Packing lines that end in a person stacking cartons need a machine to take over. The work is heavy, goes on for three shifts and serves several pallets from one conveyor. We need a floor-standing jointed palletizing robot arm with its own vacuum carton gripper and vacuum supply. Cartons must stay level and be turned only about the vertical. If power fails, the loaded arm must stay where it is.

It works indoors at 5 to 40 °C in cardboard dust. A separate 200 V servo cabinet drives it; the cell supplies 400 V and air at 6 bar. It bolts to existing floor plates with eight M20 anchors at (±250, ±350) and (±350, ±250) mm about the swing axis. Customers' other grippers need twelve M12 threads on a 180 mm circle and an 80 mm pilot.

The maker machines, welds, folds sheet and assembles. Regular suppliers provide castings, forgings, mouldings, extrusions, gears, heat treatment, finishing, electronics and drive components.

| Need | Target |
|---|---|
| Yearly volume | 600 |
| Payload, gripper included | 180 kg |
| Reach from swing axis | 3,255 mm |
| Gripping face, 2,300 mm from swing axis | floor to 1,700 mm |
| Swing | ±140°, 110°/s |
| Turning the load | ±180°, 300°/s |
| Smallest carton | 400 × 300 mm, up to 30 kg |
| Repeatability | ±1 mm |
| Mass, complete | at most 2,000 kg |
| Foot with sockets, unplugged | at most 1,000 × 850 mm |
| Safety | ISO 10218-1, including end stops that hold at full speed |

# The design

**What the load asks of the arm**

For the foot and the swing drive, the hardest pose is full reach with 180 kg on the flange. The payload alone puts 180 × 9.81 × 3.255 = 5,700 N m on the foot; with the arm I estimate 16 kN m at rest. For the swing, the payload's inertia is 180 × 3.255² = 1,900 kg m², and the arm about doubles that.

**Keeping cartons level without a motor**

A six-axis arm could hold the carton level, but it needs two more drives at the far end, where each kilogram costs most torque. I use four axes and two parallelograms. A rear link keeps the elbow bracket level, and a top rod carries that on to the wrist.

A parallelogram must not go flat. Rear-link pivots straight behind the lower arm's would line up at 90° of lean, inside the range. I set them 470 mm back and 240 mm up, so the flat positions fall at -63° and +117°; the arm works from -46° to +95°. The top rod's pivots sit 260 mm ahead and 185 mm up, which keeps it at least 20° from flat.

The lengths add up to the reach: 255 + 1,200 + 1,550 + 250 = 3,255 mm.

**Where the upper arm's drive sits**

A crank at the shoulder with a third rod would keep its motor low. But from 95° of lean with the upper arm raised by 15°, to 55° of lean with it hanging at -110°, the two arms turn 165° against each other. Even at its best setting, the crank would come within 8° of lining up with the lower arm, where it can hardly turn the upper arm. The motor and reducer therefore go into the elbow bracket. They weigh about 90 kg and add 90 × 9.81 × 1.2 = 1,060 N m at the shoulder.

**Balancing the lower arm**

About 560 kg hangs on the elbow pin: 560 × 9.81 × 1.2 = 6,600 N m. With links and blower it is some 9,200 N m, against a reducer rated at 4,900. A counterweight 0.5 m behind the axis would need 1,200 kg to take off 5,900 N m, which breaks the mass limit.

A gas spring between shoulder and rear link does it. At 150 bar on a 45 mm rod it starts at 24 kN. Its lever is only 6.5 mm with the arm upright and grows to 158 mm at full lean, where an estimated 37 kN gives 5,900 N m. The drive is left with about 4,500 N m at worst, near 65°. Charged at 20 °C, the spring pushes 5% less at 5 °C, which adds some 180 N m.

**Four drives**

| Axis | Needed at rest | Rated / peak, N m |
|---|---|---|
| Swing | friction only | 4,550 / 12,250 |
| Lower arm | 4,500; 4,700 at 5 °C | 4,900 / 12,250 |
| Upper arm | 4,700 | 4,900 / 12,250 |
| Flange | small | 540 / 1,600 |

The upper arm's figure is (180 + 75) × 9.81 × 1.55 for payload and wrist, plus about 800 for the arm. Swing, lower arm and upper arm each have a 7 kW servo motor of the same type. Lower and upper arm each have the same type of 159:1 cycloidal reducer, whose own bearings carry the joint.

The swing axis needs a hollow middle for cables, so its motor stands beside it. A pinion meshing directly with the 96-tooth wheel would put the motor 180 mm from the axis, where it would run into the shoulder's cheek. A 75-tooth idler moves it out to 405 mm. The gears and a 36.3:1 hollow reducer give 145:1. At peak torque the swing accelerates at 12,250 / 3,800 = 3.2 rad/s² and reaches 110°/s in 0.6 s.

**Castings for the links, iron or aluminium**

The links need closed sections, forks, stop lugs and bearing seats in one body. At 600 a year I sand-cast them round cores, then mill the seats and drill in jigs. This asks for draft, ribs that feed the thick fork cheeks, and bosses for clamping.

Base, turret, lower arm, rear link and elbow are ductile iron. The upper arm and wrist are A356-T6. The upper-arm drive has at most 200 N m to spare, which 34 kg more at 0.6 m would use up, and iron weighs 2.6 times as much.

An upper arm in one piece would be 1,830 mm long, more than our largest milling table takes even on its diagonal. Its iron nose is therefore a separate casting, lapped on with six M16 screws and two dowels.

**Pivots that stay tight**

The four large pivots are forks with 50 mm pins and two taper roller bearings each. The four small ones, on top rod and gas spring, are overhung 40 mm pins. A spacer between the inner rings is ground to the gap measured in its own eye, so the M16 screw clamps steel on steel and the rollers keep a light preload.

Pins are turned from 42CrMo4 and ground. The swing gears are hobbed from 16MnCr5 and case hardened. Brackets are laser-cut sheet, folded where needed.

**Vacuum and the gripper**

With the blower on the floor, a 60 mm hose would have to share the 90 mm cable tube or wrap round the turret. On the elbow, its whole weight would act at 1.2 m. I mount it on the rear link. The hose runs over a mast, along a rail on the upper arm and down to the gripper; a filter ahead of valve and blower catches the dust.

The suction plate has 72 foam cells of 48 mm, each behind a 2.5 mm restrictor, so uncovered cells leak little. A 400 × 300 carton covers 30 cells at best and 20 at worst, depending on where it lies: 20 × 1,810 mm² × 0.03 N/mm² = 1.1 kN.

**Cables**

Two harnesses rise through the swing tube. One feeds the turret motors. The other climbs the rear link and crosses to the upper arm through a clip on that arm's axis, so the span hardly changes as the arm lifts. Hose, air and signal lines hang in one loop round the gripper column.

**Building and servicing it**

Assembly runs upward: base, swing reducer, gear case, shoulder, lower arm, rear link, elbow, gas spring, upper arm, wrist, harness, then blower and gripper. The spring goes in empty and is charged with the arm upright. It must be vented before a pin is drawn. Gear rooms have grease inlets and outlets, and paired 8 mm holes set each axis to zero.

**Check against the brief**

- 600 a year: to be proved in production.
- Payload 180 kg: to be tested. At rest the worst axis needs an estimated 4,700 of 4,900 N m, and the hose and its rail add to that. The total must be summed from weighed parts before release, and the upper arm lightened if it passes 4,900. The gripper uses about 28 kg of it.
- Reach: met, 3,255 mm.
- Gripping height at 2,300 mm: met, floor to 1,955 mm.
- Swing: met, ±160° now and at least ±140° with the longer end stops; 110°/s needs 2,665 of 4,000 rpm.
- Turning: met, ±360°; 300°/s needs 3,350 of 5,000 rpm.
- Smallest carton: 1.1 kN against 294 N of weight; to be tested on porous board with only 20 cells covered.
- Repeatability: to be tested. Play in the swing gears is about 0.4 mm at full reach.
- Mass: met, an estimated 1,750 kg.
- Foot: met, 911 × 750 mm, from the swing stop's boss in front to the sockets behind.
- Anchors and tool flange: met, eight 22 mm holes at the places given; twelve M12 on 180 mm and an 80 mm pilot.
- Cartons level, turned only about the vertical: met, each parallelogram's opposite sides are equal (the long ones 1,200 and 1,550 mm), and swing and flange axes stand upright.
- Supplies: met, 200 V motors, 400 V blower, valve piloted by the 6 bar air.
- Arm held without power: met. The lower arm's brake holds 65 × 159 = 10,300 N m, against 9,200 even with the spring empty; the upper arm's holds as much against 4,700.
- Three shifts, dust and temperature: to be tested, once motor heat at 40 °C and the life of reducers and bearings are calculated for a full cycle.
- ISO 10218-1: missed on the end stops. It isn't shown that they hold the drives' peak torque, which puts 12,250 / 0.243 = 50 kN on the lower arm's stop, and a loaded swing at its top speed of 140°/s carries about 11 kJ. Controller limits and brakes must prevent that. Before release, longer crush elements must replace the swing's 20 mm buffers, within the 20° that it has beyond the ±140° needed, and the stops of swing, lower arm and upper arm, with all that carries them, must be calculated and then pass a test at full speed. The flange axis has no end stop; only the controller limits it.

Other weak spots: the hose bends tightly near ±360°, so cycles should stay within ±180°. The upper arm can swing fully under only when the lower arm leans out by 55°. A power cut also ends the vacuum, so a carton may drop. No robot may be released to a packing line until its cell has a fence that stops a carton flung off at full swing, and a gate that stays locked until the arm stands still and the gripper is empty. The model still has the swing's 20 mm buffers and lacks the fence and gate.

design.py (build123d, millimetres) builds the pieces and their assembly, and ends with product, the parts list, where each made piece names the folder of its shop programs. Its other words: bodies: what moves as one, the first standing still; joins: how the copies of a body hold; joints: a tree, each at 0 in the pose drawn; stops: copies that meet at the end of a range; loops: pins that close a linkage; couples: gears, screws, belts and cables; cables: drawn only; order: each copy with the way it comes from, and how far; show: about six seconds of the product at work; stands: false if it is held, hung or bolted down; mounted: what a wall, door or bench holds; yearly: how many are made in a year; spec: the ratings, loads, sizes and flows of such a product; drives: what moves each axis; tools: tool points with their payload; tolerances: datums, sizes and fits that matter, by piece. Part 1 of 5:

FILE: design.py
"""Four-axis palletizing robot, 180 kg, reach 3255, with a vacuum carton gripper and its blower."""
import functools
import math
from bisect import bisect
from collections import defaultdict
from itertools import accumulate
from typing import NamedTuple

from build123d import *


# ---------------------------------------------------------------- skeleton
# The arm points along -x. Sizes named _W are measured across the robot, to its left (-y).
A2_OUT, A2_HIGH = 255, 750
LOWER_LONG, ELBOW_STEP, UPPER_LONG = 1200, 260, 1550
A4_OUT, FLANGE_DROP = 250, 240
LINK_BACK, LINK_UP = 470, 240  # the rear link's pivots, from those of the lower arm
ROD_AHEAD, ROD_UP = 260, 185  # the top rod's pivots, from those of the upper arm
LOWER_W, LINK_W, NOSE_W, ROD_W, SPRING_W = -55, 45, 40, -55, 250
SPRING_FOOT = (180, 830)  # the gas spring's pin on the shoulder
SPRING_HEAD = (530, 145)  # and on the rear link: along it, behind it
LEAN, LIFT, TWIST = -2, 14, -111  # A2, A3 and A4 as drawn; at A4 = 0 the hose elbow looks forward and the lines hang unwound
A1_RANGE, A2_RANGE, A3_RANGE, A4_RANGE = (-160, 160), (-46, 95), (-110, 15), (-360, 360)

# ---------------------------------------------------------------- shop sizes
STOCK, DRAFT, LEAD, FIT = 3, 1.5, 0.8, 0.04  # machining stock, draft, lead-in, play of a pilot
BEVEL, MOUTH, BROKEN = STOCK + 2, 0.5, 0.25  # the cast bevel in which a milled face runs out; chamfers of an open hole, and of the cut edges of a piece that is too long to tumble
MILLED_FIT, DOWEL_PLAY = 0.18, 0.1  # play of a pilot in a large milled seat, and of the dowel that clocks it
PRESS, CUP_PRESS, RING_PRESS = 0.08, 0.06, 0.02  # interference of a shank, of a taper roller bearing's cup, and of a ball bearing's outer ring
O_CORD, O_GROOVE = 3, (4.2, 2.4)  # of all O-rings; the groove's width and depth
O_SUNK = O_GROOVE[1] - O_CORD / 2  # the cord's middle, below the face
CLAMP_HOLE = 9  # holes by which a casting is screwed to the table
PITCH = {3: 0.5, 4: 0.7, 5: 0.8, 6: 1, 8: 1.25, 10: 1.5, 12: 1.75, 16: 2, 20: 2.5, 24: 3}
TAP_DRILL = {4: 3.3, 5: 4.2, 6: 5, 8: 6.8, 10: 8.5, 12: 10.2, 16: 14, 24: 21}
CLEARANCE = {3: 3.4, 4: 4.5, 5: 5.5, 6: 6.6, 8: 9, 10: 11, 12: 13.5, 16: 17.5, 20: 22}
HEAD = {3: 5.5, 4: 7, 5: 8.5, 6: 10, 8: 13, 10: 16, 12: 18, 16: 24, 20: 30}  # ISO 4762
SPOT = {6: 12, 8: 15, 10: 18, 12: 22, 16: 28, 20: 42}
PX, NX, PY, NY, PZ, NZ = (1, 0, 0), (-1, 0, 0), (0, 1, 0), (0, -1, 0), (0, 0, 1), (0, 0, -1)
ON_FLOOR = (Align.CENTER, Align.CENTER, Align.MIN)


# ---------------------------------------------------------------- patterns and outlines
def polar(r, angle, x=0, y=0):
    return x + r * math.cos(math.radians(angle)), y + r * math.sin(math.radians(angle))


def ring(count, pcd, x=0, y=0, start=None):
    """Points on a pitch circle, half a step off the X axis unless start says otherwise."""
    first = 180 / count if start is None else start
    return [polar(pcd / 2, first + 360 * k / count, x, y) for k in range(count)]


def corners(x, y, r=None, at=(0, 0)):
    """The four points (+-x, +-y) about at, anticlockwise; with r, as circles of an outline."""
    return [(at[0] + i * x, at[1] + j * y, *([r] if r else [])) for i, j in ((1, -1), (1, 1), (-1, 1), (-1, -1))]


def belt(circles, grow=0.0, z=0.0):
    """Lines and arcs laid anticlockwise round circles (x, y, r); a negative r is a hollow corner."""
    circles = [(Vector(x, y, z), r + grow) for x, y, r in circles]
    if len(circles) == 1:
        return Wire([Edge.make_circle(circles[0][1], Plane(circles[0][0]))])
    pairs = list(zip(circles, circles[1:] + circles[:1]))
    ways = [math.atan2((b - a).Y, (b - a).X) + math.asin((ra - rb) / (b - a).length) for (a, ra), (b, rb) in pairs]
    touch = lambda centre, r, way: centre + Vector(math.sin(way), -math.cos(way)) * r
    edges = []
    for k, ((a, ra), (b, rb)) in enumerate(pairs):
        turn = (ways[k] - ways[k - 1]) % math.tau - (math.tau if ra < 0 else 0)
        edges.append(Edge.make_three_point_arc(*(touch(a, ra, ways[k - 1] + turn * f) for f in (0, 0.5, 1))))
        edges.append(Edge.make_line(touch(a, ra, ways[k]), touch(b, rb, ways[k])))
    return Wire(edges)


def lump(circles, low, high, edge=0, parting=0, draft=DRAFT, grow=0, bevel=0):
    """A cast body on that outline, which holds at the parting and drafts away from it; a negative draft gives a window. Its rims are rounded by edge, or bevelled."""
    levels = sorted({low, high, min(max(parting, low), high)})
    slope = math.tan(math.radians(draft))
    with BuildPart() as cast:
        loft([Face(belt(circles, grow - slope * abs(z - parting), z)) for z in levels], ruled=True)
        rims = [z for z in (low, high) if z != parting and (z - parting) * (z - (low + high) / 2) > 0]
        rim = [e for e in cast.edges() if any(abs(e.position_at(0.3).Z - z) < 1e-4 for z in rims)]
        if edge:
            fillet(rim, edge)
        if bevel:
            chamfer(rim, bevel)
    return cast.part


def pocket(circles, floor, mouth, edge=4, draft=2):
    """A cast pocket that widens from its floor to its mouth."""
    return lump(circles, min(floor, mouth), max(floor, mouth), edge, mouth, draft)


def blend(x, y, r, low, radius, sunk=10):
    """The cast fillet round the root of a boss of radius r that stands on a wall at z = low."""
    arc = Edge.make_three_point_arc(*[(across, 0, up) for across, up in (polar(radius, a, r + radius, low + radius) for a in (262, 225, 188))])
    rest = Wire.make_polygon([arc @ 1, (0, 0, (arc @ 1).Z), (0, 0, low - sunk), ((arc @ 0).X + 1, 0, low - sunk), arc @ 0], close=False)
    return Pos(x, y) * Solid.revolve(Face(Wire([arc, *rest.edges()])), 360, Axis.Z)


def prism(circles, low, high, grow=0):
    return Solid.extrude(Face(belt(circles, grow, low)), (0, 0, high - low))


def block(x0, x1, y0, y1, z0, z1):
    return Solid.make_box(x1 - x0, y1 - y0, z1 - z0, Plane((x0, y0, z0)))


def chamfered(points):
    """A turned profile (r, z); a third size chamfers that corner."""
    out = []
    for before, here, after in zip(points[-1:] + points[:-1], points, points[1:] + points[:1]):
        if len(here) == 2:
            out.append(here)
            continue
        for r, z, *_ in (before, after):
            share = here[2] / math.hypot(r - here[0], z - here[1])
            out.append((here[0] + (r - here[0]) * share, here[1] + (z - here[1]) * share))
    return out


def half_section(points):
    """The sketch that is revolved about Z."""
    return Face(Wire.make_polygon([(r, 0, z) for r, z in chamfered(points)]))


def turned(points, x=0, y=0, z=0):
    return Pos(x, y, z) * Solid.revolve(half_section(points), 360, Axis.Z)


def tube(bore, outside, low, high):
    return [(bore / 2, low), (outside / 2, low), (outside / 2, high), (bore / 2, high)]


# ---------------------------------------------------------------- machined features
class Seat(NamedTuple):
    """A milled round face or bore: the middle of its floor, the way it looks, its diameter and depth, what is open inside it."""
    name: str
    at: tuple
    way: tuple
    d: float
    deep: float
    open_d: float = 0
    lead: bool = False  # a lead-in chamfer at the mouth
    spigot: bool = False  # open_d is left standing
    fit: bool = False  # a pilot whose lead-in is cast

    def cutter(self):
        r, inner = self.d / 2, self.open_d / 2 * self.spigot
        mouth = [(r, self.deep - LEAD), (r + LEAD, self.deep), (r + LEAD, self.deep + 0.5), (inner, self.deep + 0.5)] if self.lead else [(r, self.deep), (inner, self.deep)]
        return Plane(self.at, z_dir=self.way) * turned([(inner, 0), (r, 0), *mouth])


class Pad(NamedTuple):
    """A milled oblong face, long along the direction given."""
    name: str
    at: tuple
    way: tuple
    long: float
    wide: float
    deep: float
    along: tuple = PX

    def cutter(self):
        return Plane(self.at, x_dir=self.along, z_dir=self.way) * prism(corners(self.long / 2 - 10, self.wide / 2 - 10, 10), 0, self.deep)


class Groove(NamedTuple):
    """A milled groove for an O-ring: a point of the face, the way it looks, and the outline that the cord follows."""
    name: str
    at: tuple
    way: tuple
    outline: list
    grow: float = 0
    deep: float = 0  # of the metal above the face

    def plane(self):
        return Plane(self.at, x_dir=PX, z_dir=self.way)

    def cutter(self):
        outer, inner = (belt(self.outline, self.grow + s * O_GROOVE[0] / 2, -O_GROOVE[1]) for s in (1, -1))
        return self.plane() * Solid.extrude(Face(outer, [inner]), (0, 0, O_GROOVE[1] + 0.5))


class Bore(NamedTuple):
    """A drilled hole: where it starts, the way in, the drill and its depth; a thread, a reamed size or a flat bottom."""
    at: tuple
    way: tuple
    d: float
    deep: float
    tap: float = 0
    tap_deep: float = 0
    pitch: float = 0
    ream: float = 0
    flat: bool = False
    sink: float = 0

    def cutter(self):
        r = (self.ream or self.d) / 2
        wide = self.tap / 2 or r
        mouth = [(self.sink / 2, -0.5), (self.sink / 2, 0), (wide, self.sink / 2 - wide)] if self.sink else [(wide, -0.5)]
        thread = [(wide, self.tap_deep), (r, self.tap_deep)] if self.tap else []
        point = 0 if self.flat else 0.3 * self.d
        return Plane(self.at, z_dir=self.way) * turned([(0, -0.5), *mouth, *thread, (r, self.deep), *[(self.d / 2, self.deep)] * bool(self.ream), (0, self.deep + point)])


def spots(points, level, way):
    """Points of a pattern in the plane square to way."""
    return [(level, a, b) if way[0] else (a, level, b) if way[1] else (a, b, level) for a, b in points]


def tapped(points, level, way, size, deep):
    return [Bore(at, way, TAP_DRILL[size], deep + 2 * PITCH[size], size, deep) for at in spots(points, level, way)]


def drilled(points, level, way, d, deep):
    return [Bore(at, way, d, deep) for at in spots(points, level, way)]


def reamed(points, level, way, d, deep):
    return [Bore(at, way, d - (0.2 if d < 13 else 0.5), deep, ream=d) for at in spots(points, level, way)]


def spot_faced(points, level, way, size, grip, above):
    """Clearance holes through grip, each with a flat seat at level, cut down from above."""
    start = level - sum(way) * above
    return [Bore(at, way, SPOT[size], above, flat=True) for at in spots(points, start, way)] + drilled(points, level, way, CLEARANCE[size], grip + 2)


def countersunk(holes, above=0):
    """Holes that stay open, with their mouths broken; they start this far above the metal."""
    return [hole._replace(sink=(hole.tap or hole.ream or hole.d) + 2 * (above + MOUTH)) for hole in holes]


def eyebolt_holes(points, level, way, deep):
    """Clamp holes that are opened out to M12, for the eyebolts by which a link is hoisted."""
    return [Bore(at, way, TAP_DRILL[12], deep + 4, 12, deep) for at in spots(points, level, way)]


def zero_hole(at, way, deep=12):
    """Each axis has one on either link: a gauge with two pins drops into both when the axis stands at zero."""
    return Bore(at, way, 7.8, deep, ream=8)


def earth_point(at, way, deep=17):
    """A bare seat 2 below the face, and the thread of an earth stud."""
    return [Bore(tuple(Vector(at) - Vector(way)), way, 18, 3, flat=True), Bore(tuple(Vector(at) + Vector(way) * 2), way, TAP_DRILL[8], deep + 2.5, 8, deep)]


def placed(frame, holes):
    return [hole._replace(at=tuple((frame * Pos(hole.at)).position), way=tuple((frame * Pos(hole.way)).position - frame.position)) for hole in holes]


def machine(*features):
    """Cuts seats, pads and holes from the part that is being built."""
    for group in features:
        add([feature.cutter() for feature in group], mode=Mode.SUBTRACT)


def square_edges(part):
    """The edges at which two faces meet steeply."""
    normals = defaultdict(list)
    for face in part.faces():
        for edge in face.edges():
            normals[edge].append(face.normal_at(edge @ 0.5))
    return [edge for edge, pair in normals.items() if pair[0].get_angle(pair[-1]) > 45]


def screws(frame, points, level, way):
    """Places of screws that go in along way, their heads at level."""
    return [frame * Plane(at, z_dir=-Vector(way)).location for at in spots(points, level, way)]


# ---------------------------------------------------------------- flowing bodies
def section(x, y0, y1, z0, z1, n, mid, slope, side):
    """The outline across X at x: y0 to y1 wide at height mid, z0 to z1 high. n: 2 an ellipse, 3 full, 6 nearly square; (above, below) if they differ. Both halves lean in from mid by slope, the draft."""
    y, half, edges = (y0 + y1) / 2, (y1 - y0) / 2, []
    for high, power in zip((z1 - mid, z0 - mid), n if isinstance(n, tuple) else (n, n)):
        if abs(high) < 1e-6:
            edges.append(Edge.make_line((x, y1, mid), (x, y0, mid)))
            continue
        lean = min(slope * abs(high), 0.6 * half)
        turns = [k * math.pi / 400 for k in range(401)]
        rise = [abs(math.sin(t)) ** (2 / power) if 0 < k < 400 else 0 for k, t in enumerate(turns)]
        fine = [Vector(x, y + (half - lean * r) * math.copysign(abs(math.cos(t)) ** (2 / power), math.cos(t)), mid + high * r) for t, r in zip(turns, rise)]
        run = [0, *accumulate((b - a).length for a, b in zip(fine, fine[1:]))]
        spots = [(bisect(run, s := run[-1] * k / 12) - 1, s) for k in range(1, 12)]
        points = [fine[0], *(fine[i] + (fine[i + 1] - fine[i]) * ((s - run[i]) / (run[i + 1] - run[i])) for i, s in spots), fine[-1]]
        ways = [Vector(0, -lean, way * high).normalized() * (run[-1] / 12) for way in (1, -1)]
        edges.append(Edge.make_spline(points, ways, parameters=list(range(13)), scale=False))
    return Wire([edges[side < 0], Edge.make_line((x, y0, mid), (x, y1, mid))] if side else edges)


def rounded(s, depth, how):
    """Rows that close the end s over depth: a "dome", a barrel about "y" or "z" (which narrows at its tip, for draft), or "flat" with an edge of that radius."""
    x, y0, y1, z0, z1, n, mid = s
    y, out = (y0 + y1) / 2, []
    for f in (0.12, 0.2, 0.3, 0.4, 0.5, 0.6, 0.7, 0.8, 0.87, 0.93, 0.97, 0.99, 1):
        fy, fz = {"dome": (f, f), "y": (1, f), "z": (f, 1 - (1 - f) ** 4 * 1.3), "flat": (1, 1)}[how]
        edge = abs(depth) * (1 - f) * (how == "flat")
        out.append((x + depth * (1 - math.sqrt(1 - f * f)), y + (y0 - y) * fy + edge, y + (y1 - y) * fy - edge, mid + (z0 - mid) * fz + edge, mid + (z1 - mid) * fz - edge, n, mid))
    return out


def even(rows):
    """Rows at even steps, on curves that pass through the given ones and never overshoot them: a loft through uneven sections bulges."""
    flat = [(*r[:5], *(r[5] if isinstance(r[5], tuple) else (r[5], r[5])), r[6]) for r in rows]
    steps = [math.hypot(b[0] - a[0], max(abs(v - u) for u, v in zip(a[1:5], b[1:5]))) for a, b in zip(flat, flat[1:])]
    rates = [[(v - u) / h for u, v in zip(a, b)] for a, b, h in zip(flat, flat[1:], steps)]
    slopes = [rates[0], *([2 * p * q / (p + q) if p * q > 0 else 0 for p, q in zip(a, b)] for a, b in zip(rates, rates[1:])), rates[-1]]
    out, count = [], min(max(round(sum(steps) / 15), 20), 40)
    for i in range(count):
        s, k = i * sum(steps) / (count - 1), 0
        while k < len(steps) - 1 and s > steps[k]:
            s, k = s - steps[k], k + 1
        t, h = s / steps[k], steps[k]
        r = [(1 + 2 * t) * (1 - t) ** 2 * a + t * (1 - t) ** 2 * h * p + t * t * (3 - 2 * t) * b + t * t * (t - 1) * h * q for a, b, p, q in zip(flat[k], flat[k + 1], slopes[k], slopes[k + 1])]
        out.append((*r[:5], (r[5], r[6]), r[7]))
    return out


def laid(rows, wall, start, end, past):
    rows = [(*r[:5], r[5] if len(r) > 5 else 2.5, r[6] if len(r) > 6 else (r[3] + r[4]) / 2) for r in rows]
    if wall:
        slope = lambda k, i: (rows[min(k + 1, len(rows) - 1)][i] - rows[max(k - 1, 0)][i]) / (rows[min(k + 1, len(rows) - 1)][0] - rows[max(k - 1, 0)][0])
        rows = [(r[0], *(r[i] + wall * math.hypot(1, slope(k, i)) * (1 if i % 2 else -1) for i in range(1, 5)), *r[5:]) for k, r in enumerate(rows)]
    for way, how in ((1, start), (-1, end)):
        first, rest = (rows[0], rows[1:]) if way > 0 else (rows[-1], rows[-2::-1])
        first = (first[0] + way * (wall if how else -past * bool(wall)), *first[1:])
        rows = ((rounded(first, way * max(how[0] - wall, 1), how[1]) if how else [first]) + rest)[::way]
    return even(rows)


def body(rows, wall=0.0, start=None, end=None, side=0, past=1.0, draft=1.5, at=Plane.XY):
    """A smooth solid along X through rows (x, y0, y1, z0, z1, n, mid); n and mid may be left off; mid = z0 (a flat bottom) is for solid bodies with square or dome ends only.
    start, end: (depth, "dome", "y", "z" or "flat") closes that end inside the first or last x, round or with an edge radius, and the next row lies further in than depth; None cuts it square and leaves it open.
    With wall: the room inside, which runs past an open end. side: 1 or -1 gives only what lies above or below mid; a room then reaches 1 past it, so that a half shell is the one less the other. at: where X, Y and Z lie."""
    rows = [(*r[:6], r[6] - side * bool(wall)) for r in laid(rows, wall, start, end, past)]
    near = [(rows[max(k - 1, 0)], rows[min(k + 1, len(rows) - 1)]) for k in range(len(rows))]
    steep = [min(math.hypot(1, max(abs(b[1] - a[1]), abs(b[2] - a[2])) / (b[0] - a[0])), 4) for a, b in near]
    return Solid.make_loft([at * section(*r, math.tan(math.radians(draft)) * s, side) for r, s in zip(rows, steep)])


# ---------------------------------------------------------------- drives: sizes that several pieces share
class Motor(NamedTuple):
    square: float
    pcd: float
    screw: int
    pilot: float
    flange: float
    stator: float  # where stator, brake and cap end
    brake: float
    long: float
    rotor: float
    shaft: float
    shaft_long: float
    key: tuple  # DIN 6885: wide, proud of the shaft, long
    end_screw: int
    power: int  # thread of the power socket


class Reducer(NamedTuple):
    outside: float
    pcd: float
    count: int
    screw: int
    flange: float
    waist: float
    long: float  # from the case's face to the output face
    spigot: float
    carrier: float
    out_pcd: float
    out_count: int
    out_screw: int
    shank: float  # of the input gear
    seal: tuple
    dowel: tuple  # clocks the output, on its pitch circle
    ports: list  # for grease


ARM_MOTOR = Motor(180, 200, 12, 114.3, 20, 170, 212, 250, 110, 35, 70, (10, 3, 45), 10, 40)  # A1 to A3
WRIST_MOTOR = Motor(130, 145, 8, 110, 14, 125, 160, 195, 72, 24, 50, (8, 3, 32), 8, 24)
ARM_REDUCER = Reducer(322, 296, 16, 12, 30, 290, 125, 170, 240, 196, 12, 16, 50, (50, 72, 8), (12, 40), ring(2, 220, start=90))  # A2 and A3
WRIST_REDUCER = Reducer(220, 200, 12, 8, 20, 180, 72, 120, 140, 116, 9, 10, 35, (35, 52, 7), (10, 30), [(75, 0)])
PLATE_THICK, SPIGOT_LONG, PILOT_DEEP = 22, 6, 6
MOUNT_WALL = 30  # of the castings that carry the arm reducers
A2_FACE_W, A3_FACE_W = 40, 92  # the faces of their cases
CASE_O_R, WRIST_O_R, OUT_O_R, SWING_O_R, SPIGOT_O_R, PEDESTAL_O_R = 131.5, 84.5, 41.5, 251.5, 224.5, 63.5  # each O-ring lies between the grease and the screw holes that lead outside, but for SWING_O_R, which runs round the outside of its screws
SWING_SEAT, SWING_CASE, SWING_SLEEVE = 185, 335, 385  # heights of the A1 reducer's carrier, case and input sleeve
SWING_OUTSIDE, SWING_SPIGOT, SWING_CARRIER, SLEEVE_PILOT = 520, 440, 380, 130
SWING_CARRIER_BOLTS, SWING_CASE_BOLTS, WHEEL_BOLTS = ring(12, 320), ring(14, 476, start=0), ring(8, 156)
MODULE, PINION_TEETH, IDLER_TEETH, WHEEL_TEETH, BACKLASH = 3, 24, 75, 96, 0.15  # the flanks are not ground after hardening, and the backlash takes up the quench
IDLER_W = MODULE * (WHEEL_TEETH + IDLER_TEETH) / 2
PINION_W = IDLER_W + MODULE * (IDLER_TEETH + PINION_TEETH) / 2
GREASE_OUTLET = 70, 100  # radius and angle of A1's lowest point
BRACKET_BOLT, BRACKET_LONG = 14, 44  # feet of the harness brackets: their screws from the middle and from the end; their length
BRACKET_FOOT = [(BRACKET_BOLT, s * BRACKET_BOLT) for s in (1, -1)]
SWING_RATIO, ARM_RATIO, WRIST_RATIO = 36.34, 159, 67
TUBE_SEAT, TUBE_SEAL = 100, (100, 120, 12)

# Large pivots: a fork round an eye with two taper roller bearings 30210
BIG_BEARING, BIG_SEAL = (50, 90, 21.75, 20, 17), (70, 90, 10)  # bore, outside, width in all, of the cone, of the cup
EYE_HALF, FORK_IN, FORK_OUT, BIG_SHOULDER = 80, 85, 140, 45
FEED_RIB = FORK_OUT - FORK_IN  # as thick as a cheek
PIN_HEAD, PIN_HEAD_THICK, PIN_BOLTS = 112, 12, ring(4, 92)
# Small pivots: an overhung pin in a lug, and an eye with two taper roller bearings 30208
SMALL_BEARING, SMALL_SEAL = (40, 80, 19.75, 18, 16), (60, 80, 8)
SMALL_EYE_R, SMALL_HALF, SMALL_SHOULDER, LUG_GAP, LUG_THICK = 54, 35, 5, 40, 40
LUG_BORE, SPRING_LUG_THICK, WASHER_D = 39, 70, 56  # the pins are pressed into their lugs; the gas spring's lugs are deeper than the top rod's
BIG_LAND, SMALL_LAND = 80, 70  # the bore between the cups, which centres the cones' spacer until the pin is in
# End stops: a block on two M16 and a hardened dowel, which takes the shear, with a buffer on either side
STOP_SIZE, STOP_BOLT, STOP_DOWEL, BUFFER = (80, 60, 55), 24, (20, 50), (50, 20, 28)  # block; half its screws' spacing; buffer: across, long, height on the block
DOWEL_SUNK, DOWEL_OVER = 26, 0.02  # the dowel is driven to the floor of its hole; its size m6
STOP_REACH, OVERRUN = STOP_SIZE[1] / 2 + BUFFER[1], 1.5  # a buffer's face from the block's middle; degrees past its range at which an arm meets it

# ---------------------------------------------------------------- frames of the links
SIDE = Plane.XZ.location  # X to the rear, Y up, Z to the left
A2_AT = SIDE * Pos(-A2_OUT, A2_HIGH)
LINK_PIVOT = (LINK_BACK - A2_OUT, A2_HIGH + LINK_UP)
LOWER = A2_AT * Rot(0, 0, 90 + LEAN) * Pos(0, 0, LOWER_W)  # X along the arm, Y forward
LINK = SIDE * Pos(*LINK_PIVOT, LINK_W) * Rot(0, 0, 90 + LEAN)
RIDER = Pos(LINK_PIVOT[0], 0, LINK_PIVOT[1]) * Rot(0, -LEAN, 0)  # on the rear link: x to the rear, z along it
ELBOW = A2_AT * Pos(*polar(LOWER_LONG, 90 + LEAN))
A3_AT = ELBOW * Pos(0, ELBOW_STEP)
UPPER = Pos(A3_AT.position) * Rot(0, LIFT, 0) * Rot(0, 0, 180)  # X along the arm, Y to the left, Z up
WRIST = Pos((UPPER * Pos(UPPER_LONG, 0, 0)).position)
NOSE = WRIST * SIDE * Rot(0, 0, -LIFT) * Pos(0, 0, NOSE_W)
ROD = WRIST * SIDE * Pos(-ROD_AHEAD, ROD_UP, ROD_W) * Rot(0, 0, -LIFT)  # X from the wrist to the elbow
TOOL = WRIST * Pos(-A4_OUT, 0, -FLANGE_DROP) * Rot(0, 0, TWIST)
SPRING_TOP = LINK * Pos(SPRING_HEAD[0], -SPRING_HEAD[1], SPRING_W - LINK_W)
SPRING_SPAN = SPRING_TOP.position - (SIDE * Pos(*SPRING_FOOT, SPRING_W)).position
SPRING = SIDE * Pos(*SPRING_FOOT, SPRING_W) * Rot(0, 0, math.degrees(math.atan2(SPRING_SPAN.Z, SPRING_SPAN.X)))  # X along it
FLIP = Rot(180, 0, 0)


def big_eye_room(x, y, z):
    """The cored bore of a large eye."""
    r, step = BIG_BEARING[1] / 2 - STOCK, BIG_SHOULDER + STOCK
    return turned([(0, -EYE_HALF - 1), (r, -EYE_HALF - 1), (r, -step), (BIG_LAND / 2 - STOCK, -step), (BIG_LAND / 2 - STOCK, step), (r, step), (r, EYE_HALF + 1), (0, EYE_HALF + 1)], x, y, z)


def big_eye_seats(x, y, z):
    return [seat for s in (1, -1) for seat in (Seat("bearing seat", (x, y, z + s * BIG_SHOULDER), (0, 0, s), BIG_BEARING[1] - CUP_PRESS, EYE_HALF - BIG_SHOULDER, 70, True),
                                               Seat("land for the spacer", (x, y, z - s * 0.5), (0, 0, s), BIG_LAND, BIG_SHOULDER + 1, 70))]


def small_eye_room(x):
    """The bore of a small eye, moulded from both sides."""
    half = [(0, 0), (SMALL_LAND / 2 - STOCK, 0), (SMALL_LAND / 2 - STOCK + 0.5, SMALL_SHOULDER + STOCK), (36.5, SMALL_SHOULDER + STOCK), (37.5, SMALL_HALF + 1), (0, SMALL_HALF + 1)]
    return turned([(r, -z) for r, z in half[:1:-1]] + half[1:], x)


def small_eye_seats(x):
    return [*[Seat("bearing seat", (x, 0, s * SMALL_SHOULDER), (0, 0, s), SMALL_BEARING[1] - CUP_PRESS, SMALL_HALF - SMALL_SHOULDER, 62, True) for s in (1, -1)],
            Seat("land for the spacer", (x, 0, -SMALL_SHOULDER - STOCK - 1), PZ, SMALL_LAND, 2 * SMALL_SHOULDER + STOCK + 1, 60)]


def fork_seats(centre, left):
    """Outer faces and pin bores of both cheeks."""
    out = []
    for way in (Vector(left), -Vector(left)):
        out.append(Seat("cheek face", tuple(Vector(centre) + way * FORK_OUT), tuple(way), 128, STOCK + 1, 58))
        out.append(Seat("pin bore", tuple(Vector(centre) + way * (FORK_IN - 2)), tuple(way), BIG_SEAL[0], FORK_OUT - FORK_IN + 2, 62, True))
    return out


def fork_pads(x):
    return lump([(x, 0, 65)], -FORK_OUT - STOCK, FORK_OUT + STOCK, bevel=BEVEL)


def fork_room(x, start, end, back, front):
    """The gap between the cheeks, from start to end along the link, with the cored pin holes."""
    gap = Plane.XZ * prism(corners(abs(end - start) / 2 - 10, FORK_IN - 10, 10, ((start + end) / 2, 0)), -front, -back)
    return gap + prism([(x, 0, BIG_SEAL[0] / 2 - STOCK)], -FORK_OUT - STOCK - 1, FORK_OUT + STOCK + 1)


def feed_rib(x, y, way):
    """Behind a fork's cross wall at x, a rib runs from cheek to cheek: the riser on the upper one feeds the lower one through it."""
    return prism([(x + way * FEED_RIB / 2, y, FEED_RIB / 2), (x, y, FEED_RIB / 2 + 8)], -FORK_OUT, FORK_OUT)


def stop_bolts(x, y, angle=0):
    return ring(2, 2 * STOP_BOLT, x, y, angle)


def stop_seat_holes(at, level, way, angle=0):
    return [*tapped(stop_bolts(*at, angle), level, way, 16, 30), *reamed([at], level, way, STOP_DOWEL[0], DOWEL_SUNK)]


def stop_lug(side, *back):
    """The outline of a buttressed lug that meets the buffer on that side of the X axis; back: its corners (x, y) from the tip to the root."""
    return [(x, side * (STOP_REACH + 6 + y), 6) for x, y in ((150, 0), *back)][::side]


# ---------------------------------------------------------------- base
FOOT_HALF, FOOT_CUT, FOOT_THICK, FOOT_LIFT = 375, 275, 30, 5
DRUM_R, DRUM_TOP, DRUM_WALL, DECK_UNDER = 305, 240, 22, 152
TAIL_END, TAIL_HALF, TAIL_TOP, TAIL_WALL = 474, 214, 186, 16  # the connector box
PANEL_MIDDLE, PANEL_WINDOW = 95, (186, 57)
PANEL_BOLTS = [(y, PANEL_MIDDLE + z) for y in (-188, -63, 63, 188) for z in (-70, 70)]
ANCHORS = corners(250, 350) + corners(350, 250)
LOCATING_HOLES = [(300, 300), (300, -300)]
HOIST_POINTS, HOIST_TOP = corners(180, 344), 62  # M24 for four swivel hoist rings: the robot travels folded, without blower, at A1 = 90, under a spreader
ZERO_PAD_R = DRUM_R + 6
A1_STOP_X = -348
BASE_EARTHS = [((435, 150, TAIL_TOP), NZ), ((385, -160, TAIL_TOP - TAIL_WALL), PZ)]  # for the site's earth, and inside for the sockets'
DECK_STAND_AT = Plane((215, -BRACKET_LONG + 2, DECK_UNDER), x_dir=PY, z_dir=NZ).location  # holds the harness below the tube
BASE_CLAMPS = corners(110, 345)


@functools.cache
def base_blank():
    foot = [(*p, 20) for a in range(0, 360, 90) for p in (tuple(Vector(FOOT_HALF - 20, s * (FOOT_CUT - 8)).rotate(Axis.Z, a))[:2] for s in (-1, 1))]
    with BuildPart() as blank:
        add(lump(foot, FOOT_LIFT, FOOT_THICK + STOCK, 3, FOOT_LIFT))
        add(lump([(0, 0, DRUM_R)], FOOT_LIFT, DRUM_TOP, 8, FOOT_LIFT))
        add(lump(corners(150, TAIL_HALF - 20, 20, (TAIL_END - 164, 0)), FOOT_LIFT, TAIL_TOP, 8, FOOT_LIFT))
        add(lump(corners(56, 40, 16, (A1_STOP_X + 18, 0)), FOOT_LIFT, SWING_SEAT + STOCK, 0, FOOT_LIFT, bevel=BEVEL))
        for angle in range(0, 360, 90):
            turn = Rot(0, 0, angle)
            add(turn * lump([(350, 250, 23), (250, 350, 23), (235, 235, 25)], -STOCK, FOOT_LIFT, 0, FOOT_LIFT, 8, bevel=BEVEL))
            ribs = [Face(belt([(200, 200, r), (reach, reach, r)], 0, z)) for reach, r, z in ((272, 12, FOOT_THICK), (206, 8, 170))]
            add(turn * Solid.make_loft([f.outer_wire() for f in ribs], True))
        add([lump([(x, y, 30)], FOOT_THICK, HOIST_TOP + STOCK, 0, FOOT_THICK, bevel=BEVEL) for x, y in HOIST_POINTS])
        add([lump([(x, y, 28), (0.8 * x, 0.8 * y, 30)], FOOT_THICK, HOIST_TOP - STOCK, 3, FOOT_THICK) for x, y in HOIST_POINTS])
        add(lump(corners(36, 10, 6, (-45, 16 - ZERO_PAD_R)), FOOT_THICK, DRUM_TOP - 12, 3, FOOT_LIFT, 1))
        add(pocket([(0, 0, SWING_OUTSIDE / 2 + 12)], SWING_SEAT + PILOT_DEEP, DRUM_TOP + 1, 8), mode=Mode.SUBTRACT)
    return blank.part


@functools.cache
def base_room():
    """The inside, open to the floor and to the connector plate."""
    inner = DRUM_R - DRUM_WALL
    with BuildPart() as room:
        add(lump(corners(110, TAIL_HALF - TAIL_WALL - 15, 15, (TAIL_END - TAIL_WALL - 125, 0)), 0, TAIL_TOP - TAIL_WALL, 8))
        add(prism([(0, 0, DRUM_R - 2)], -1, DRUM_TOP), mode=Mode.SUBTRACT)
        add(lump([(0, 0, inner)], 0, DECK_UNDER, 12))
        add(lump([(A1_STOP_X + 4, 0, 36), (-250, 0, 36)], 0, DECK_UNDER - 14, 8))
        add(lump(corners(60, 90, 20, (inner, 0)), 0, DECK_UNDER - 20, 10))
        for angle in (60, 120, 240, 300):
            add(prism([(*polar(195, angle), 9), (*polar(inner + 8, angle), 9)], 50, DRUM_TOP), mode=Mode.SUBTRACT)
        add(prism([(0, 0, TUBE_SEAT / 2 - STOCK)], DECK_UNDER - 5, SWING_SEAT + PILOT_DEEP + 1))
        add(Plane.YZ * prism(corners(PANEL_WINDOW[0] - 12, PANEL_WINDOW[1] - 12, 12, (0, PANEL_MIDDLE)), TAIL_END - 30, TAIL_END + 5))
        add(block(TAIL_END, TAIL_END + 12, -TAIL_HALF - 2, TAIL_HALF + 2, 0, TAIL_TOP + 2))
    return room.part


BASE_SEATS = [
    Seat("reducer seat", (0, 0, SWING_SEAT), PZ, SWING_CARRIER, PILOT_DEEP, 88, True),
    Seat("tube seat", (0, 0, DECK_UNDER - 2), PZ, TUBE_SEAT, SWING_SEAT - DECK_UNDER + 2, 92, True),
    Pad("stop seat", (A1_STOP_X - 6, 0, SWING_SEAT), PZ, 100, 124, STOCK + 1),
    *[Seat("seat of a hoist ring", (x, y, HOIST_TOP), PZ, 62, STOCK + 1) for x, y in HOIST_POINTS],
    *[Seat("seat of an anchor", (x, y, FOOT_THICK), PZ, SPOT[20], STOCK, lead=True) for x, y in ANCHORS],
    *[Pad("foot", (x, y, 0), NZ, 176, 176, STOCK + 1) for x, y in corners(291, 291)]]
BASE_CLAMP_HOLES = drilled(BASE_CLAMPS, FOOT_THICK + STOCK, NZ, CLAMP_HOLE, FOOT_THICK + 8)
BASE_HOLES = [
    *countersunk(drilled(ANCHORS, FOOT_THICK, NZ, CLEARANCE[20], FOOT_THICK + 2) + BASE_CLAMP_HOLES),
    *countersunk(reamed(LOCATING_HOLES, FOOT_THICK + STOCK, NZ, 25, FOOT_THICK + 8)),
    *spot_faced(SWING_CARRIER_BOLTS, DECK_UNDER + STOCK, PZ, 16, 30, STOCK + 1),
    *stop_seat_holes((A1_STOP_X, 0), SWING_SEAT, NZ), *countersunk(tapped(HOIST_POINTS, HOIST_TOP, NZ, 24, 40)),
    Bore((*polar(*GREASE_OUTLET), DECK_UNDER - 1), PZ, SPOT[16], STOCK + 1, flat=True),
    Bore((*polar(*GREASE_OUTLET), DECK_UNDER + STOCK), PZ, 14.5, 34, 16, 14, 1.5),
    *countersunk([zero_hole((0, DRUM_R - 5, DRUM_TOP - 30), NY)], 0.5), *[hole for earth in BASE_EARTHS for hole in earth_point(*earth)],
    *placed(DECK_STAND_AT, tapped(BRACKET_FOOT, 0, NZ, 6, 14)),
    *tapped(PANEL_BOLTS, TAIL_END, NX, 6, 12)]


def make_base():
    with BuildPart() as base:
        add(base_blank())
        add(base_room(), mode=Mode.SUBTRACT)
        machine(BASE_SEATS, BASE_HOLES)
    return base.part


# ---------------------------------------------------------------- swing table: skirt, gear case and stop dog
TABLE_R, TABLE_RIM, TABLE_TOP, RIM_WIDE = 370, 385, 455, 34
SKIRT_R, SKIRT_LOW, GEAR_FLOOR = (322, 356), 245, 362
DOG_LOW, IDLER_SEAT, STUD_DEEP = 195, 378, 30
LOBE = [(-70, -PINION_W - 45, 65), (70, -PINION_W - 45, 65)]  # round the A1 pinion
TABLE_OUTLINE = [(0, 0, TABLE_R), (-197, -388, -60), *LOBE, (197, -388, -60)]
UNDER_LOBE = [(0, 0, TABLE_R - 26), (-197, -388, -74), *[(x, y, r - 12) for x, y, r in LOBE], (197, -388, -74)]  # its floor follows the gear case all round
DOG = [(326, -36, 14), (370, -50, 14), (370, 50, 14), (326, 36, 14)]  # its flanks meet the buffers squarely
# A wall 8 off the tips of the teeth keeps the grease in the mesh, and a ledge covers the reducer; the rest of the tub stays dry
WHEEL_ROOM, IDLER_ROOM, WAIST, SHROUD = MODULE * WHEEL_TEETH / 2 + 11, MODULE * IDLER_TEETH / 2 + 11, (132, -150, 40), 18
LEDGE_R, LEDGE_UNDER = 106, 346
ROOM_SIDE = [(*LOBE[1][:2], LOBE[1][2] - RIM_WIDE - 2), (*TABLE_OUTLINE[-1][:2], TABLE_OUTLINE[-1][2] - RIM_WIDE - 2), (0, -IDLER_W, IDLER_ROOM), (*WAIST[:2], -WAIST[2])]
GEAR_ROOM = [*ROOM_SIDE, (0, 0, WHEEL_ROOM), *[(-x, y, r) for x, y, r in ROOM_SIDE[::-1]]]
DRY_SIDE = [(*WAIST[:2], WAIST[2] - SHROUD), (0, -IDLER_W, -IDLER_ROOM - SHROUD), (166, -268, 20)]
DRY_ROOM = [*DRY_SIDE, (0, 0, TABLE_R - RIM_WIDE - 2), *[(-x, y, r) for x, y, r in DRY_SIDE[::-1]], (0, 0, -WHEEL_ROOM - SHROUD)]
LID_CORD = Groove("groove of the lid's cord", (0, 0, TABLE_TOP), PZ, GEAR_ROOM, 6)  # inside the screws
FLOOR_BOLTS = ([polar(TABLE_R - RIM_WIDE / 2, 7.5 * k) for k in (*range(-6, 7), *range(8, 23, 2), 23.5, 28, 30)]
               + [(s * x, y) for s in (1, -1) for x, y in ((118, -395), (114, -468))])
FLOOR_DOWELS = [polar(TABLE_R - RIM_WIDE / 2, a) for a in (67.5, 217.5)]
DRAIN, DRAIN_LOW = (0, -PINION_W - 45), 334
CASE_CLAMPS = ring(4, 580)  # the clamp holes of the gear case and its lid are tapped and plugged


@functools.cache
def swing_table_blank():
    with BuildPart() as blank:
        add(lump(TABLE_OUTLINE, TABLE_RIM, TABLE_TOP + STOCK, 0, TABLE_RIM))
        add(turned([(0, SKIRT_LOW), (SKIRT_R[0], SKIRT_LOW, 4), (SKIRT_R[1], TABLE_RIM), (0, TABLE_RIM)]))
        add(lump(UNDER_LOBE, 345, TABLE_RIM, 10, TABLE_RIM, 6))
        add(lump([(*DRAIN, 34), (0, -330, 58)], DRAIN_LOW, 350, 8, 350, 8))
        add(Rot(0, 0, -62) * lump(corners(10, 28, 8, (TABLE_R - 10, 0)), TABLE_RIM, TABLE_TOP - 12, 3, TABLE_RIM))
        add(lump(DOG, DOG_LOW, TABLE_RIM, 5, TABLE_RIM))
        add(lump(corners(12, 70, 14, (364, 0)), TABLE_RIM, TABLE_TOP + STOCK, 0, TABLE_RIM))
        add(Rot(0, 0, 217) * lump(corners(42, 20, 10, (400, 0)), TABLE_RIM, 412, 3, TABLE_RIM))  # tab
    return blank.part


@functools.cache
def swing_table_room():
    """The gear case above and the reducer's room below."""
    bore, under = SWING_SPIGOT / 2 - STOCK, SWING_CASE - STOCK
    with BuildPart() as room:
        add([lump(outline, GEAR_FLOOR, TABLE_TOP + STOCK + 1, 6, TABLE_TOP, 1) for outline in (GEAR_ROOM, DRY_ROOM)])
        add(lump([(0, -IDLER_W, 31)], GEAR_FLOOR - 1, IDLER_SEAT + STOCK, 0, GEAR_FLOOR), mode=Mode.SUBTRACT)
        add(turned([(0, SKIRT_LOW - 1), (305, SKIRT_LOW - 1), (325, 328), (315, 340), (274, 340), (266, under), (bore, under), (bore, LEDGE_UNDER), (LEDGE_R, LEDGE_UNDER), (LEDGE_R, GEAR_FLOOR + 1), (0, GEAR_FLOOR + 1)]))
        add(prism(corners(24, 16, 10, (318, 0)), DOG_LOW - 1, 326))
    return room.part


TABLE_SEATS = [
    Seat("reducer face", (0, 0, SWING_CASE), NZ, 552, STOCK + 1, 426),
    Seat("reducer pilot", (0, 0, LEDGE_UNDER - 2), NZ, SWING_SPIGOT, LEDGE_UNDER - 2 - SWING_CASE, 432, True),
    Seat("rim", (0, 0, TABLE_TOP), PZ, 800, STOCK + 1, 650),
    Pad("lobe and gear wall", (0, -170, TABLE_TOP), PZ, 710, 360, STOCK + 1, PY),
    Seat("stud face", (0, -IDLER_W, IDLER_SEAT), PZ, 70, STOCK + 1),
    Seat("stud bore", (0, -IDLER_W, IDLER_SEAT - STUD_DEEP - 1), PZ, 40, STUD_DEEP + 1, 0, True)]
TABLE_HOLES = [
    *spot_faced(SWING_CASE_BOLTS, GEAR_FLOOR - 2, NZ, 16, 25, 3),
    *tapped(FLOOR_BOLTS, TABLE_TOP, NZ, 12, 24),
    *reamed(FLOOR_DOWELS, TABLE_TOP, NZ, 12, 20),
    Bore((*DRAIN, DRAIN_LOW), PZ, 9, 34, 10, 14, 1),
    *countersunk([zero_hole((0, SKIRT_R[0] + 10, SKIRT_LOW + 35), NY)], 2.5),
    *[Bore((x, y, GEAR_FLOOR), NZ, CLAMP_HOLE, 26, 10, 12, 1) for x, y in CASE_CLAMPS]]
TABLE_CLAMP_HOLES = drilled(CASE_CLAMPS, GEAR_FLOOR, NZ, CLAMP_HOLE, 26)


def make_swing_table():
    with BuildPart() as table:
        add(swing_table_blank())
        add(swing_table_room(), mode=Mode.SUBTRACT)
        machine(TABLE_SEATS[:3], TABLE_SEATS[3:], [LID_CORD], TABLE_HOLES)
    return table.part


# ---------------------------------------------------------------- shoulder: lid of the gear case, A2 cheek, rear column (X rear, Y up, Z left)
A2 = (-A2_OUT, A2_HIGH)
FLOOR_TOP, FLOOR_SEAT = 485, 475
CHEEK_IN, CHEEK_OUT, BUTTRESS_OUT, SHOULDER_WALL, HUB_R, EAR_R = 42, 121, 146, 18, 188, 83
EAR_FLAT = LINK_PIVOT[1] + EAR_R - 10  # the shoulder stands on this flat while its rim is milled
LID_CLAMPS = [polar(300, a) for a in (15, 45, 90, 135, 225, 325)]
PLATE_SEAT_W = A2_FACE_W + MOUNT_WALL
BUTTRESS = [(*A2, HUB_R), (-452, 505, -100), (-335, 472, 10), (250, 472, 10), (-330, 340, 590)]
CHEEK = [(*A2, HUB_R - 20), (-200, 480, 15), (200, 480, 15), (200, 885, 20)]
COLUMN = [(*LINK_PIVOT, EAR_R), (100, 470, 8), (288, 470, 8), (1080, 780, -800)]
TUNNEL = corners(34, 38, 30, (0, 556))  # the harness passes to the left
A2_STOP_R, A2_STOP_ANGLE = 243, -12
A2_STOP = polar(A2_STOP_R, A2_STOP_ANGLE, *A2)
PEDESTAL_PILOT, FOOT_LUG_BACK, LUG_STARTER = 110, SPRING_W - LUG_GAP - SPRING_LUG_THICK, 24  # the last is drilled before the pin's bore is milled
FLOOR_OUTLINE = [(0, 0, TABLE_R), (-272, -LINK_W, 100), (-20, -20, TABLE_R - 26), *TABLE_OUTLINE[1:], (20, -20, TABLE_R - 26), (272, -LINK_W, 100)]
FLOOR_FALL = 1  # draft of the floor's top
LEFT_FLOOR = Pos(0, FLOOR_TOP, LINK_W) * Rot(FLOOR_FALL - 90, 0, 0) * Pos(0, LINK_W)  # x and y as the robot's
RIGHT_FLOOR = Pos(0, FLOOR_TOP, LINK_W) * Rot(-FLOOR_FALL - 90, 0, 0) * Pos(0, LINK_W)
JUNCTION_BOLTS, FLOOR_EARTH = [(188, -240), (188, -272)], (60, FLOOR_TOP - 2, 225)
FLOOR_STANDS = [LEFT_FLOOR * Pos(-BRACKET_LONG - 20, -185), RIGHT_FLOOR * Pos(-BRACKET_LONG - 5, 165) * Rot(0, 0, -20)]  # hold the harness above the tube
HARNESS_FOOT = RIGHT_FLOOR * Pos(170, 195) * Rot(0, 0, 90)
PLAN = Rot(-90, 0, 0)  # plan views, as the shoulder lies


def across(points):
    """Points of the plan view as (x, w)."""
    return [(x, -y) for x, y in points]


@functools.cache
def shoulder_blank():
    fall = math.tan(math.radians(FLOOR_FALL))
    roof = [(w, y) for w, y in ((-380, 440), (530, 440), (530, FLOOR_TOP - 485 * fall), (LINK_W, FLOOR_TOP), (-380, FLOOR_TOP - 425 * fall))]
    with BuildPart() as blank:
        add(PLAN * prism(FLOOR_OUTLINE, TABLE_TOP - STOCK, FLOOR_TOP + 5))
        chamfer(blank.faces().sort_by(Axis.Y)[0].edges(), BEVEL)
        extrude(Face(Wire.make_polygon([(-400, y, w) for w, y in roof])), 800, PX, mode=Mode.INTERSECT)
        chamfer([edge for edge in square_edges(blank.part) if edge.center().Y > FLOOR_SEAT], STOCK)
        add(lump(BUTTRESS, CHEEK_IN, BUTTRESS_OUT, 0, LINK_W))
        add(lump(CHEEK, LINK_W, CHEEK_OUT, 8, LINK_W))
        add(lump(COLUMN, LINK_W - EYE_HALF, LINK_W + EYE_HALF, 5, LINK_W))
        add(lump([(*SPRING_FOOT, 56)], 100, SPRING_W - LUG_GAP + STOCK, 0, LINK_W, bevel=BEVEL))
        add(blend(*SPRING_FOOT, 51, CHEEK_OUT + 1, 30))
        add(lump([(*A2, 166)], A2_FACE_W - STOCK, LINK_W, 0, LINK_W))
        add(Pos(*A2_STOP) * Rot(0, 0, A2_STOP_ANGLE) * lump(corners(36, 26, 8), A2_FACE_W - STOCK, LINK_W, 0, LINK_W))
        add(pocket([(*A2, 171)], PLATE_SEAT_W + PILOT_DEEP, BUTTRESS_OUT + 1, 2, 1.5), mode=Mode.SUBTRACT)
        add(lump([(*A2, ARM_REDUCER.spigot / 2 - STOCK - 1)], 30, 80, 0, LINK_W, -DRAFT), mode=Mode.SUBTRACT)
        add(lump(corners(60, 20, 5, (LINK_PIVOT[0], EAR_FLAT + STOCK + 25.5)), -40, 130, 0, LINK_W, -1), mode=Mode.SUBTRACT)
        add(lump(TUNNEL, 30, BUTTRESS_OUT + 1, 0, LINK_W, -1), mode=Mode.SUBTRACT)
    return blank.part

@functools.cache
def shoulder_rooms():
    """Pockets from the right, the ear's bore and the openings of the floor."""
    with BuildPart() as cheek:
        add(prism([(*A2, HUB_R - 22), (-305, 515, 14), (205, 515, 14), (-330, 340, 570)], CHEEK_IN - 1, BUTTRESS_OUT - SHOULDER_WALL))
        add(prism([(-150, 850, 50), (-150, 600, 14), (70, 600, 14), (70, 875, 14)], CHEEK_IN - 1, CHEEK_OUT - SHOULDER_WALL))
        add([prism([(*A2, HUB_R - 4)], 0, 150), prism(TUNNEL, 0, 150, 17), block(86, 300, 480, 900, 0, 150), prism([(SHOULDER_EYE[0], SHOULDER_EYE[1] - 22, 24)], 0, 150)], mode=Mode.SUBTRACT)
        add(Pos(*A2_STOP) * Rot(0, 0, A2_STOP_ANGLE) * block(-66, 46, -35, 35, 0, 150), mode=Mode.SUBTRACT)
    with BuildPart() as column:
        add(prism([(132, 522, 18), (250, 522, 18), (236, 892, 26), (158, 892, 26)], LINK_W - EYE_HALF - 1, LINK_W + EYE_HALF - SHOULDER_WALL))
        add(Plane.YZ * prism([(700, 115, 4), (770, 79, 4), (950, 79, 4), (950, 115, 4)], 80, 300), mode=Mode.SUBTRACT)  # the wall swells to 50 under the spring's lug
        add(prism([(*SPRING_FOOT, 32)], 60, FOOT_LUG_BACK - STOCK))
    with BuildPart() as floor:
        add(PLAN * lump(TABLE_OUTLINE, TABLE_TOP - STOCK - 1, TABLE_TOP + 5, 0, TABLE_TOP, 20, -RIM_WIDE - 6))
        add(PLAN * prism(GEAR_ROOM, 440, 470, SHROUD + 2), mode=Mode.SUBTRACT)
        add(PLAN * prism(corners(90, 95, 20, (0, -PINION_W - 5)), 440, 470), mode=Mode.SUBTRACT)
        add(PLAN * prism([(0, 0, 53)], TABLE_TOP - STOCK - 1, FLOOR_TOP + 6))
        add(PLAN * prism([(0, -PINION_W, PEDESTAL_PILOT / 2 - STOCK)], TABLE_TOP - STOCK - 1, FLOOR_TOP))
    return [*cheek.solids(), *column.solids(), big_eye_room(*LINK_PIVOT, LINK_W), *floor.solids()]


SHOULDER_SEATS = [
    Pad("flat of the ear", (LINK_PIVOT[0], EAR_FLAT, LINK_W), PY, 104, 184, STOCK + 1),
    Seat("rim", (0, TABLE_TOP, 0), NY, 756, STOCK + 1, 650),
    Pad("lid of the gear room", (0, TABLE_TOP, 170), NY, 710, 364, STOCK + 1, PZ),
    Seat("seal seat", (0, TABLE_TOP + TUBE_SEAL[2], 0), NY, TUBE_SEAL[1], TUBE_SEAL[2], 100, True),
    Pad("pedestal seat", (0, FLOOR_SEAT, PINION_W + 10), PY, 200, 226, 6),
    Seat("pedestal pilot", (0, FLOOR_SEAT - 10, PINION_W), PY, PEDESTAL_PILOT, 10, 102, True),
    Seat("reducer face", (*A2, A2_FACE_W), NZ, 340, STOCK + 1, 156),
    Seat("reducer pilot", (*A2, PLATE_SEAT_W + PILOT_DEEP + 1), NZ, ARM_REDUCER.spigot, MOUNT_WALL + PILOT_DEEP + 1, 160, True),
    Pad("stop seat", (*A2_STOP, A2_FACE_W), NZ, 100, 80, STOCK + 1, (*polar(1, A2_STOP_ANGLE), 0)),
    Seat("plate seat", (*A2, PLATE_SEAT_W), PZ, ARM_REDUCER.outside, PILOT_DEEP, 156, True),
    Seat("spring lug face", (*SPRING_FOOT, SPRING_W - LUG_GAP), PZ, 116, STOCK + 1),
    Seat("spring pin bore", (*SPRING_FOOT, FOOT_LUG_BACK - STOCK - 1), PZ, LUG_BORE, SPRING_LUG_THICK + STOCK + 1, LUG_STARTER, True),
    *big_eye_seats(*LINK_PIVOT, LINK_W)]
PEDESTAL_GROOVE = Groove("groove of the pedestal's O-ring", (0, FLOOR_SEAT, PINION_W), PY, [(0, 0, PEDESTAL_O_R)])
FLOOR_NIPPLE, SHOULDER_EYE = (-85, 255), (-10, 912, 83)  # over the idler; an M16 for an eyebolt on top of the cheek
CHEEK_CLAMP_HOLES = drilled([(-260, 535), (-160, 535), (60, 660), (190, 600), (210, 535)], BUTTRESS_OUT, NZ, CLAMP_HOLE, 46) + drilled([(20, 830)], CHEEK_OUT, NZ, CLAMP_HOLE, SHOULDER_WALL + 3)
SHOULDER_HOLES = [
    *spot_faced(across(FLOOR_BOLTS), FLOOR_SEAT, NY, 12, 20, 11),
    *reamed(across(FLOOR_DOWELS), TABLE_TOP, PY, 12, 34),
    *tapped(ring(4, ARM_MOTOR.pcd, 0, PINION_W), FLOOR_SEAT, NY, 12, 24),
    *placed(LEFT_FLOOR, tapped(JUNCTION_BOLTS, 0, NZ, 6, 12)), *[hole for foot in (*FLOOR_STANDS, HARNESS_FOOT) for hole in placed(foot, tapped(BRACKET_FOOT, 0, NZ, 6, 14))],
    *earth_point(FLOOR_EARTH, NY, 13),
    Bore((FLOOR_NIPPLE[0], FLOOR_TOP, FLOOR_NIPPLE[1]), NY, 18, 6, flat=True),
    Bore((FLOOR_NIPPLE[0], FLOOR_TOP - 6, FLOOR_NIPPLE[1]), NY, 9, 26, 10, 22, 1),
    *[Bore((x, FLOOR_TOP, w), NY, CLAMP_HOLE, 36, 10, 18, 1) for x, w in across(LID_CLAMPS)],
    *drilled(ring(ARM_REDUCER.count, ARM_REDUCER.pcd, *A2), PLATE_SEAT_W, NZ, CLEARANCE[12], MOUNT_WALL + 2),
    *drilled([(A2[0] + x, A2[1] + y) for x, y in ARM_REDUCER.ports], PLATE_SEAT_W, NZ, 9, MOUNT_WALL + 2),
    *stop_seat_holes(A2_STOP, A2_FACE_W, PZ, A2_STOP_ANGLE),
    *countersunk([zero_hole((A2[0] - HUB_R, A2[1], 58), PX)], 0.5), *countersunk([Bore(SHOULDER_EYE, NY, TAP_DRILL[16], 34, 16, 30)], 2.5), *countersunk(CHEEK_CLAMP_HOLES),
    Bore((*SPRING_FOOT, FOOT_LUG_BACK - STOCK - 1), PZ, WASHER_D + 2, STOCK + 1, flat=True)]
FLOOR_CLAMP_HOLES = drilled(across(LID_CLAMPS), FLOOR_TOP, NY, CLAMP_HOLE, 36)


def make_shoulder():
    with BuildPart() as shoulder:
        add(shoulder_blank())
        add(shoulder_rooms(), mode=Mode.SUBTRACT)
        machine(SHOULDER_SEATS[::2], SHOULDER_SEATS[1::2], [PEDESTAL_GROOVE], SHOULDER_HOLES)
    return shoulder.part


# ---------------------------------------------------------------- A1 motor pedestal (z = 0 on the shoulder's floor)
PEDESTAL_HIGH, PEDESTAL_PILOT_Z, PINION_BEARING = 102, 84, (50, 80, 16)
FLOAT, SLIDE_FIT = 2, 0.02  # the motor's bearings alone locate the pinion: the outer ring of its own bearing slides in its seat, with this room above it
PEDESTAL_STEP = PINION_BEARING[2] - SPIGOT_LONG + FLOAT
PEDESTAL_SEAL_Z = PEDESTAL_STEP + 12  # the top of the seal's seat


@functools.cache
def pedestal_blank():
    flute = [(0, -108, -22), (74, -74, 24), (108, 0, -22), (74, 74, 24), (0, 108, -22), (-74, 74, 24), (-108, 0, -22), (-74, -74, 24)]
    with BuildPart() as blank:
        add(lump(flute, -STOCK, PEDESTAL_HIGH + STOCK, 0, -STOCK))
        add(lump([(0, 0, PEDESTAL_PILOT / 2 + STOCK)], -SPIGOT_LONG - STOCK, -STOCK, 0, -STOCK))
    return blank.part


def pedestal_room():
    return turned([(0, -10), (32, -10), (32, 28), (60, 28, 5), (60, PEDESTAL_PILOT_Z + 2, 5), (54, PEDESTAL_PILOT_Z + 2), (54, PEDESTAL_HIGH + 4), (0, PEDESTAL_HIGH + 4)])


PEDESTAL_SEATS = [
    Seat("spigot face", (0, 0, -SPIGOT_LONG), NZ, 124, STOCK + 1, 56),
    Seat("foot", (0, 0, 0), NZ, 270, SPIGOT_LONG + 1, PEDESTAL_PILOT - MILLED_FIT, spigot=True),
    Seat("bearing seat", (0, 0, PEDESTAL_STEP), NZ, PINION_BEARING[1] + SLIDE_FIT, PEDESTAL_STEP + SPIGOT_LONG, 62, True),
    Seat("seal seat", (0, 0, PEDESTAL_SEAL_Z), NZ, ARM_REDUCER.seal[1], 12, 62, True),
    Seat("motor face", (0, 0, PEDESTAL_HIGH), PZ, 270, STOCK + 1, 100),
    Seat("motor pilot", (0, 0, PEDESTAL_PILOT_Z), PZ, ARM_MOTOR.pilot, PEDESTAL_HIGH - PEDESTAL_PILOT_Z, 106, True)]
PEDESTAL_HOLES = drilled(ring(4, ARM_MOTOR.pcd), PEDESTAL_HIGH, NZ, CLEARANCE[12], PEDESTAL_HIGH + 2)


def make_motor_pedestal():
    with BuildPart() as pedestal:
        add(pedestal_blank())
        add(pedestal_room(), mode=Mode.SUBTRACT)
        machine(PEDESTAL_SEATS[::2], PEDESTAL_SEATS[1::2], PEDESTAL_HOLES)
    return pedestal.part


# ---------------------------------------------------------------- lower arm (X along it, Y forward, Z left)
def rows_of(table, n):
    """Rows (along, back edge, front edge, half width) of a link that is parted on its middle plane."""
    return [(x, back, front, -half, half, n, 0) for x, back, front, half in table]


LOWER_ROWS = rows_of([(-HUB_R, -HUB_R, HUB_R, 90), (100, -166, 194, 90), (224, -97, 186, 90), (330, -48, 177, 90), (460, -22, 165, 90), (660, -20, 145, 90),
                      (880, -37, 119, 92), (990, -51, 104, 112), (1085, -67, 90, 135), (LOWER_LONG + 78, -78, 78, 136)], 7)
LOWER_WALL, LOWER_GAP, LOWER_WINDOW = 16, (LOWER_LONG, 1100, LOWER_LONG + 100, -90, 100), (260, 975, 64, -90, 40)
LOWER_SEAT = A2_FACE_W - ARM_REDUCER.long - LOWER_W
LOWER_BOSSES = [(225, 85), (394, 60), (807, 48)]
LOWER_LUGS = [(A2_RANGE[1] + OVERRUN, stop_lug(-1, (247, 0), (228, 40), (110, 84))), (A2_RANGE[0] - OVERRUN, stop_lug(1, (266, 0), (266, 16), (190, 110)))]  # the lean at which each meets the stop


@functools.cache
def lower_arm_blank():
    with BuildPart() as blank:
        add(body(LOWER_ROWS, start=(HUB_R, "z"), end=(78, "z")))
        add(fork_pads(LOWER_LONG))
        add([lump([(x, y, 27)], 78, 94, 3) for x, y in LOWER_BOSSES])
        add([Rot(0, 0, A2_STOP_ANGLE - 90 - lean) * lump(lug, -15, 86, 3, draft=1) for lean, lug in LOWER_LUGS])
        add(pocket([(0, 0, 122)], LOWER_SEAT - 32, -95, 6), mode=Mode.SUBTRACT)
    return blank.part


def link_window(start, end, half, back, front):
    """A long opening through the front or back wall."""
    return Plane.XZ * prism(corners((end - start) / 2 - 36, half - 36, 36, ((start + end) / 2, 0)), -front, -back)


@functools.cache
def lower_arm_rooms():
    with BuildPart() as room:
        add(body(LOWER_ROWS[:-1], LOWER_WALL, start=(HUB_R, "z"), past=-2))
        add(lump([(0, 0, 142)], -100, LOWER_SEAT + PILOT_DEEP, 5, -100), mode=Mode.SUBTRACT)
        add(prism([(0, 0, ARM_REDUCER.outside / 2 + 3)], 20, 92))
        add(link_window(*LOWER_WINDOW))
        add(feed_rib(LOWER_GAP[1], 12, -1), mode=Mode.SUBTRACT)
    return [*room.solids(), fork_room(*LOWER_GAP)]


LOWER_SEATS = [Seat("reducer seat", (0, 0, LOWER_SEAT), PZ, ARM_REDUCER.carrier, PILOT_DEEP, 0, True), *fork_seats((LOWER_LONG, 0, 0), PZ)]
LOWER_CLAMP_HOLES = drilled(LOWER_BOSSES, 94, NZ, CLAMP_HOLE, 30) + drilled(LOWER_BOSSES, -94, PZ, CLAMP_HOLE, 30)
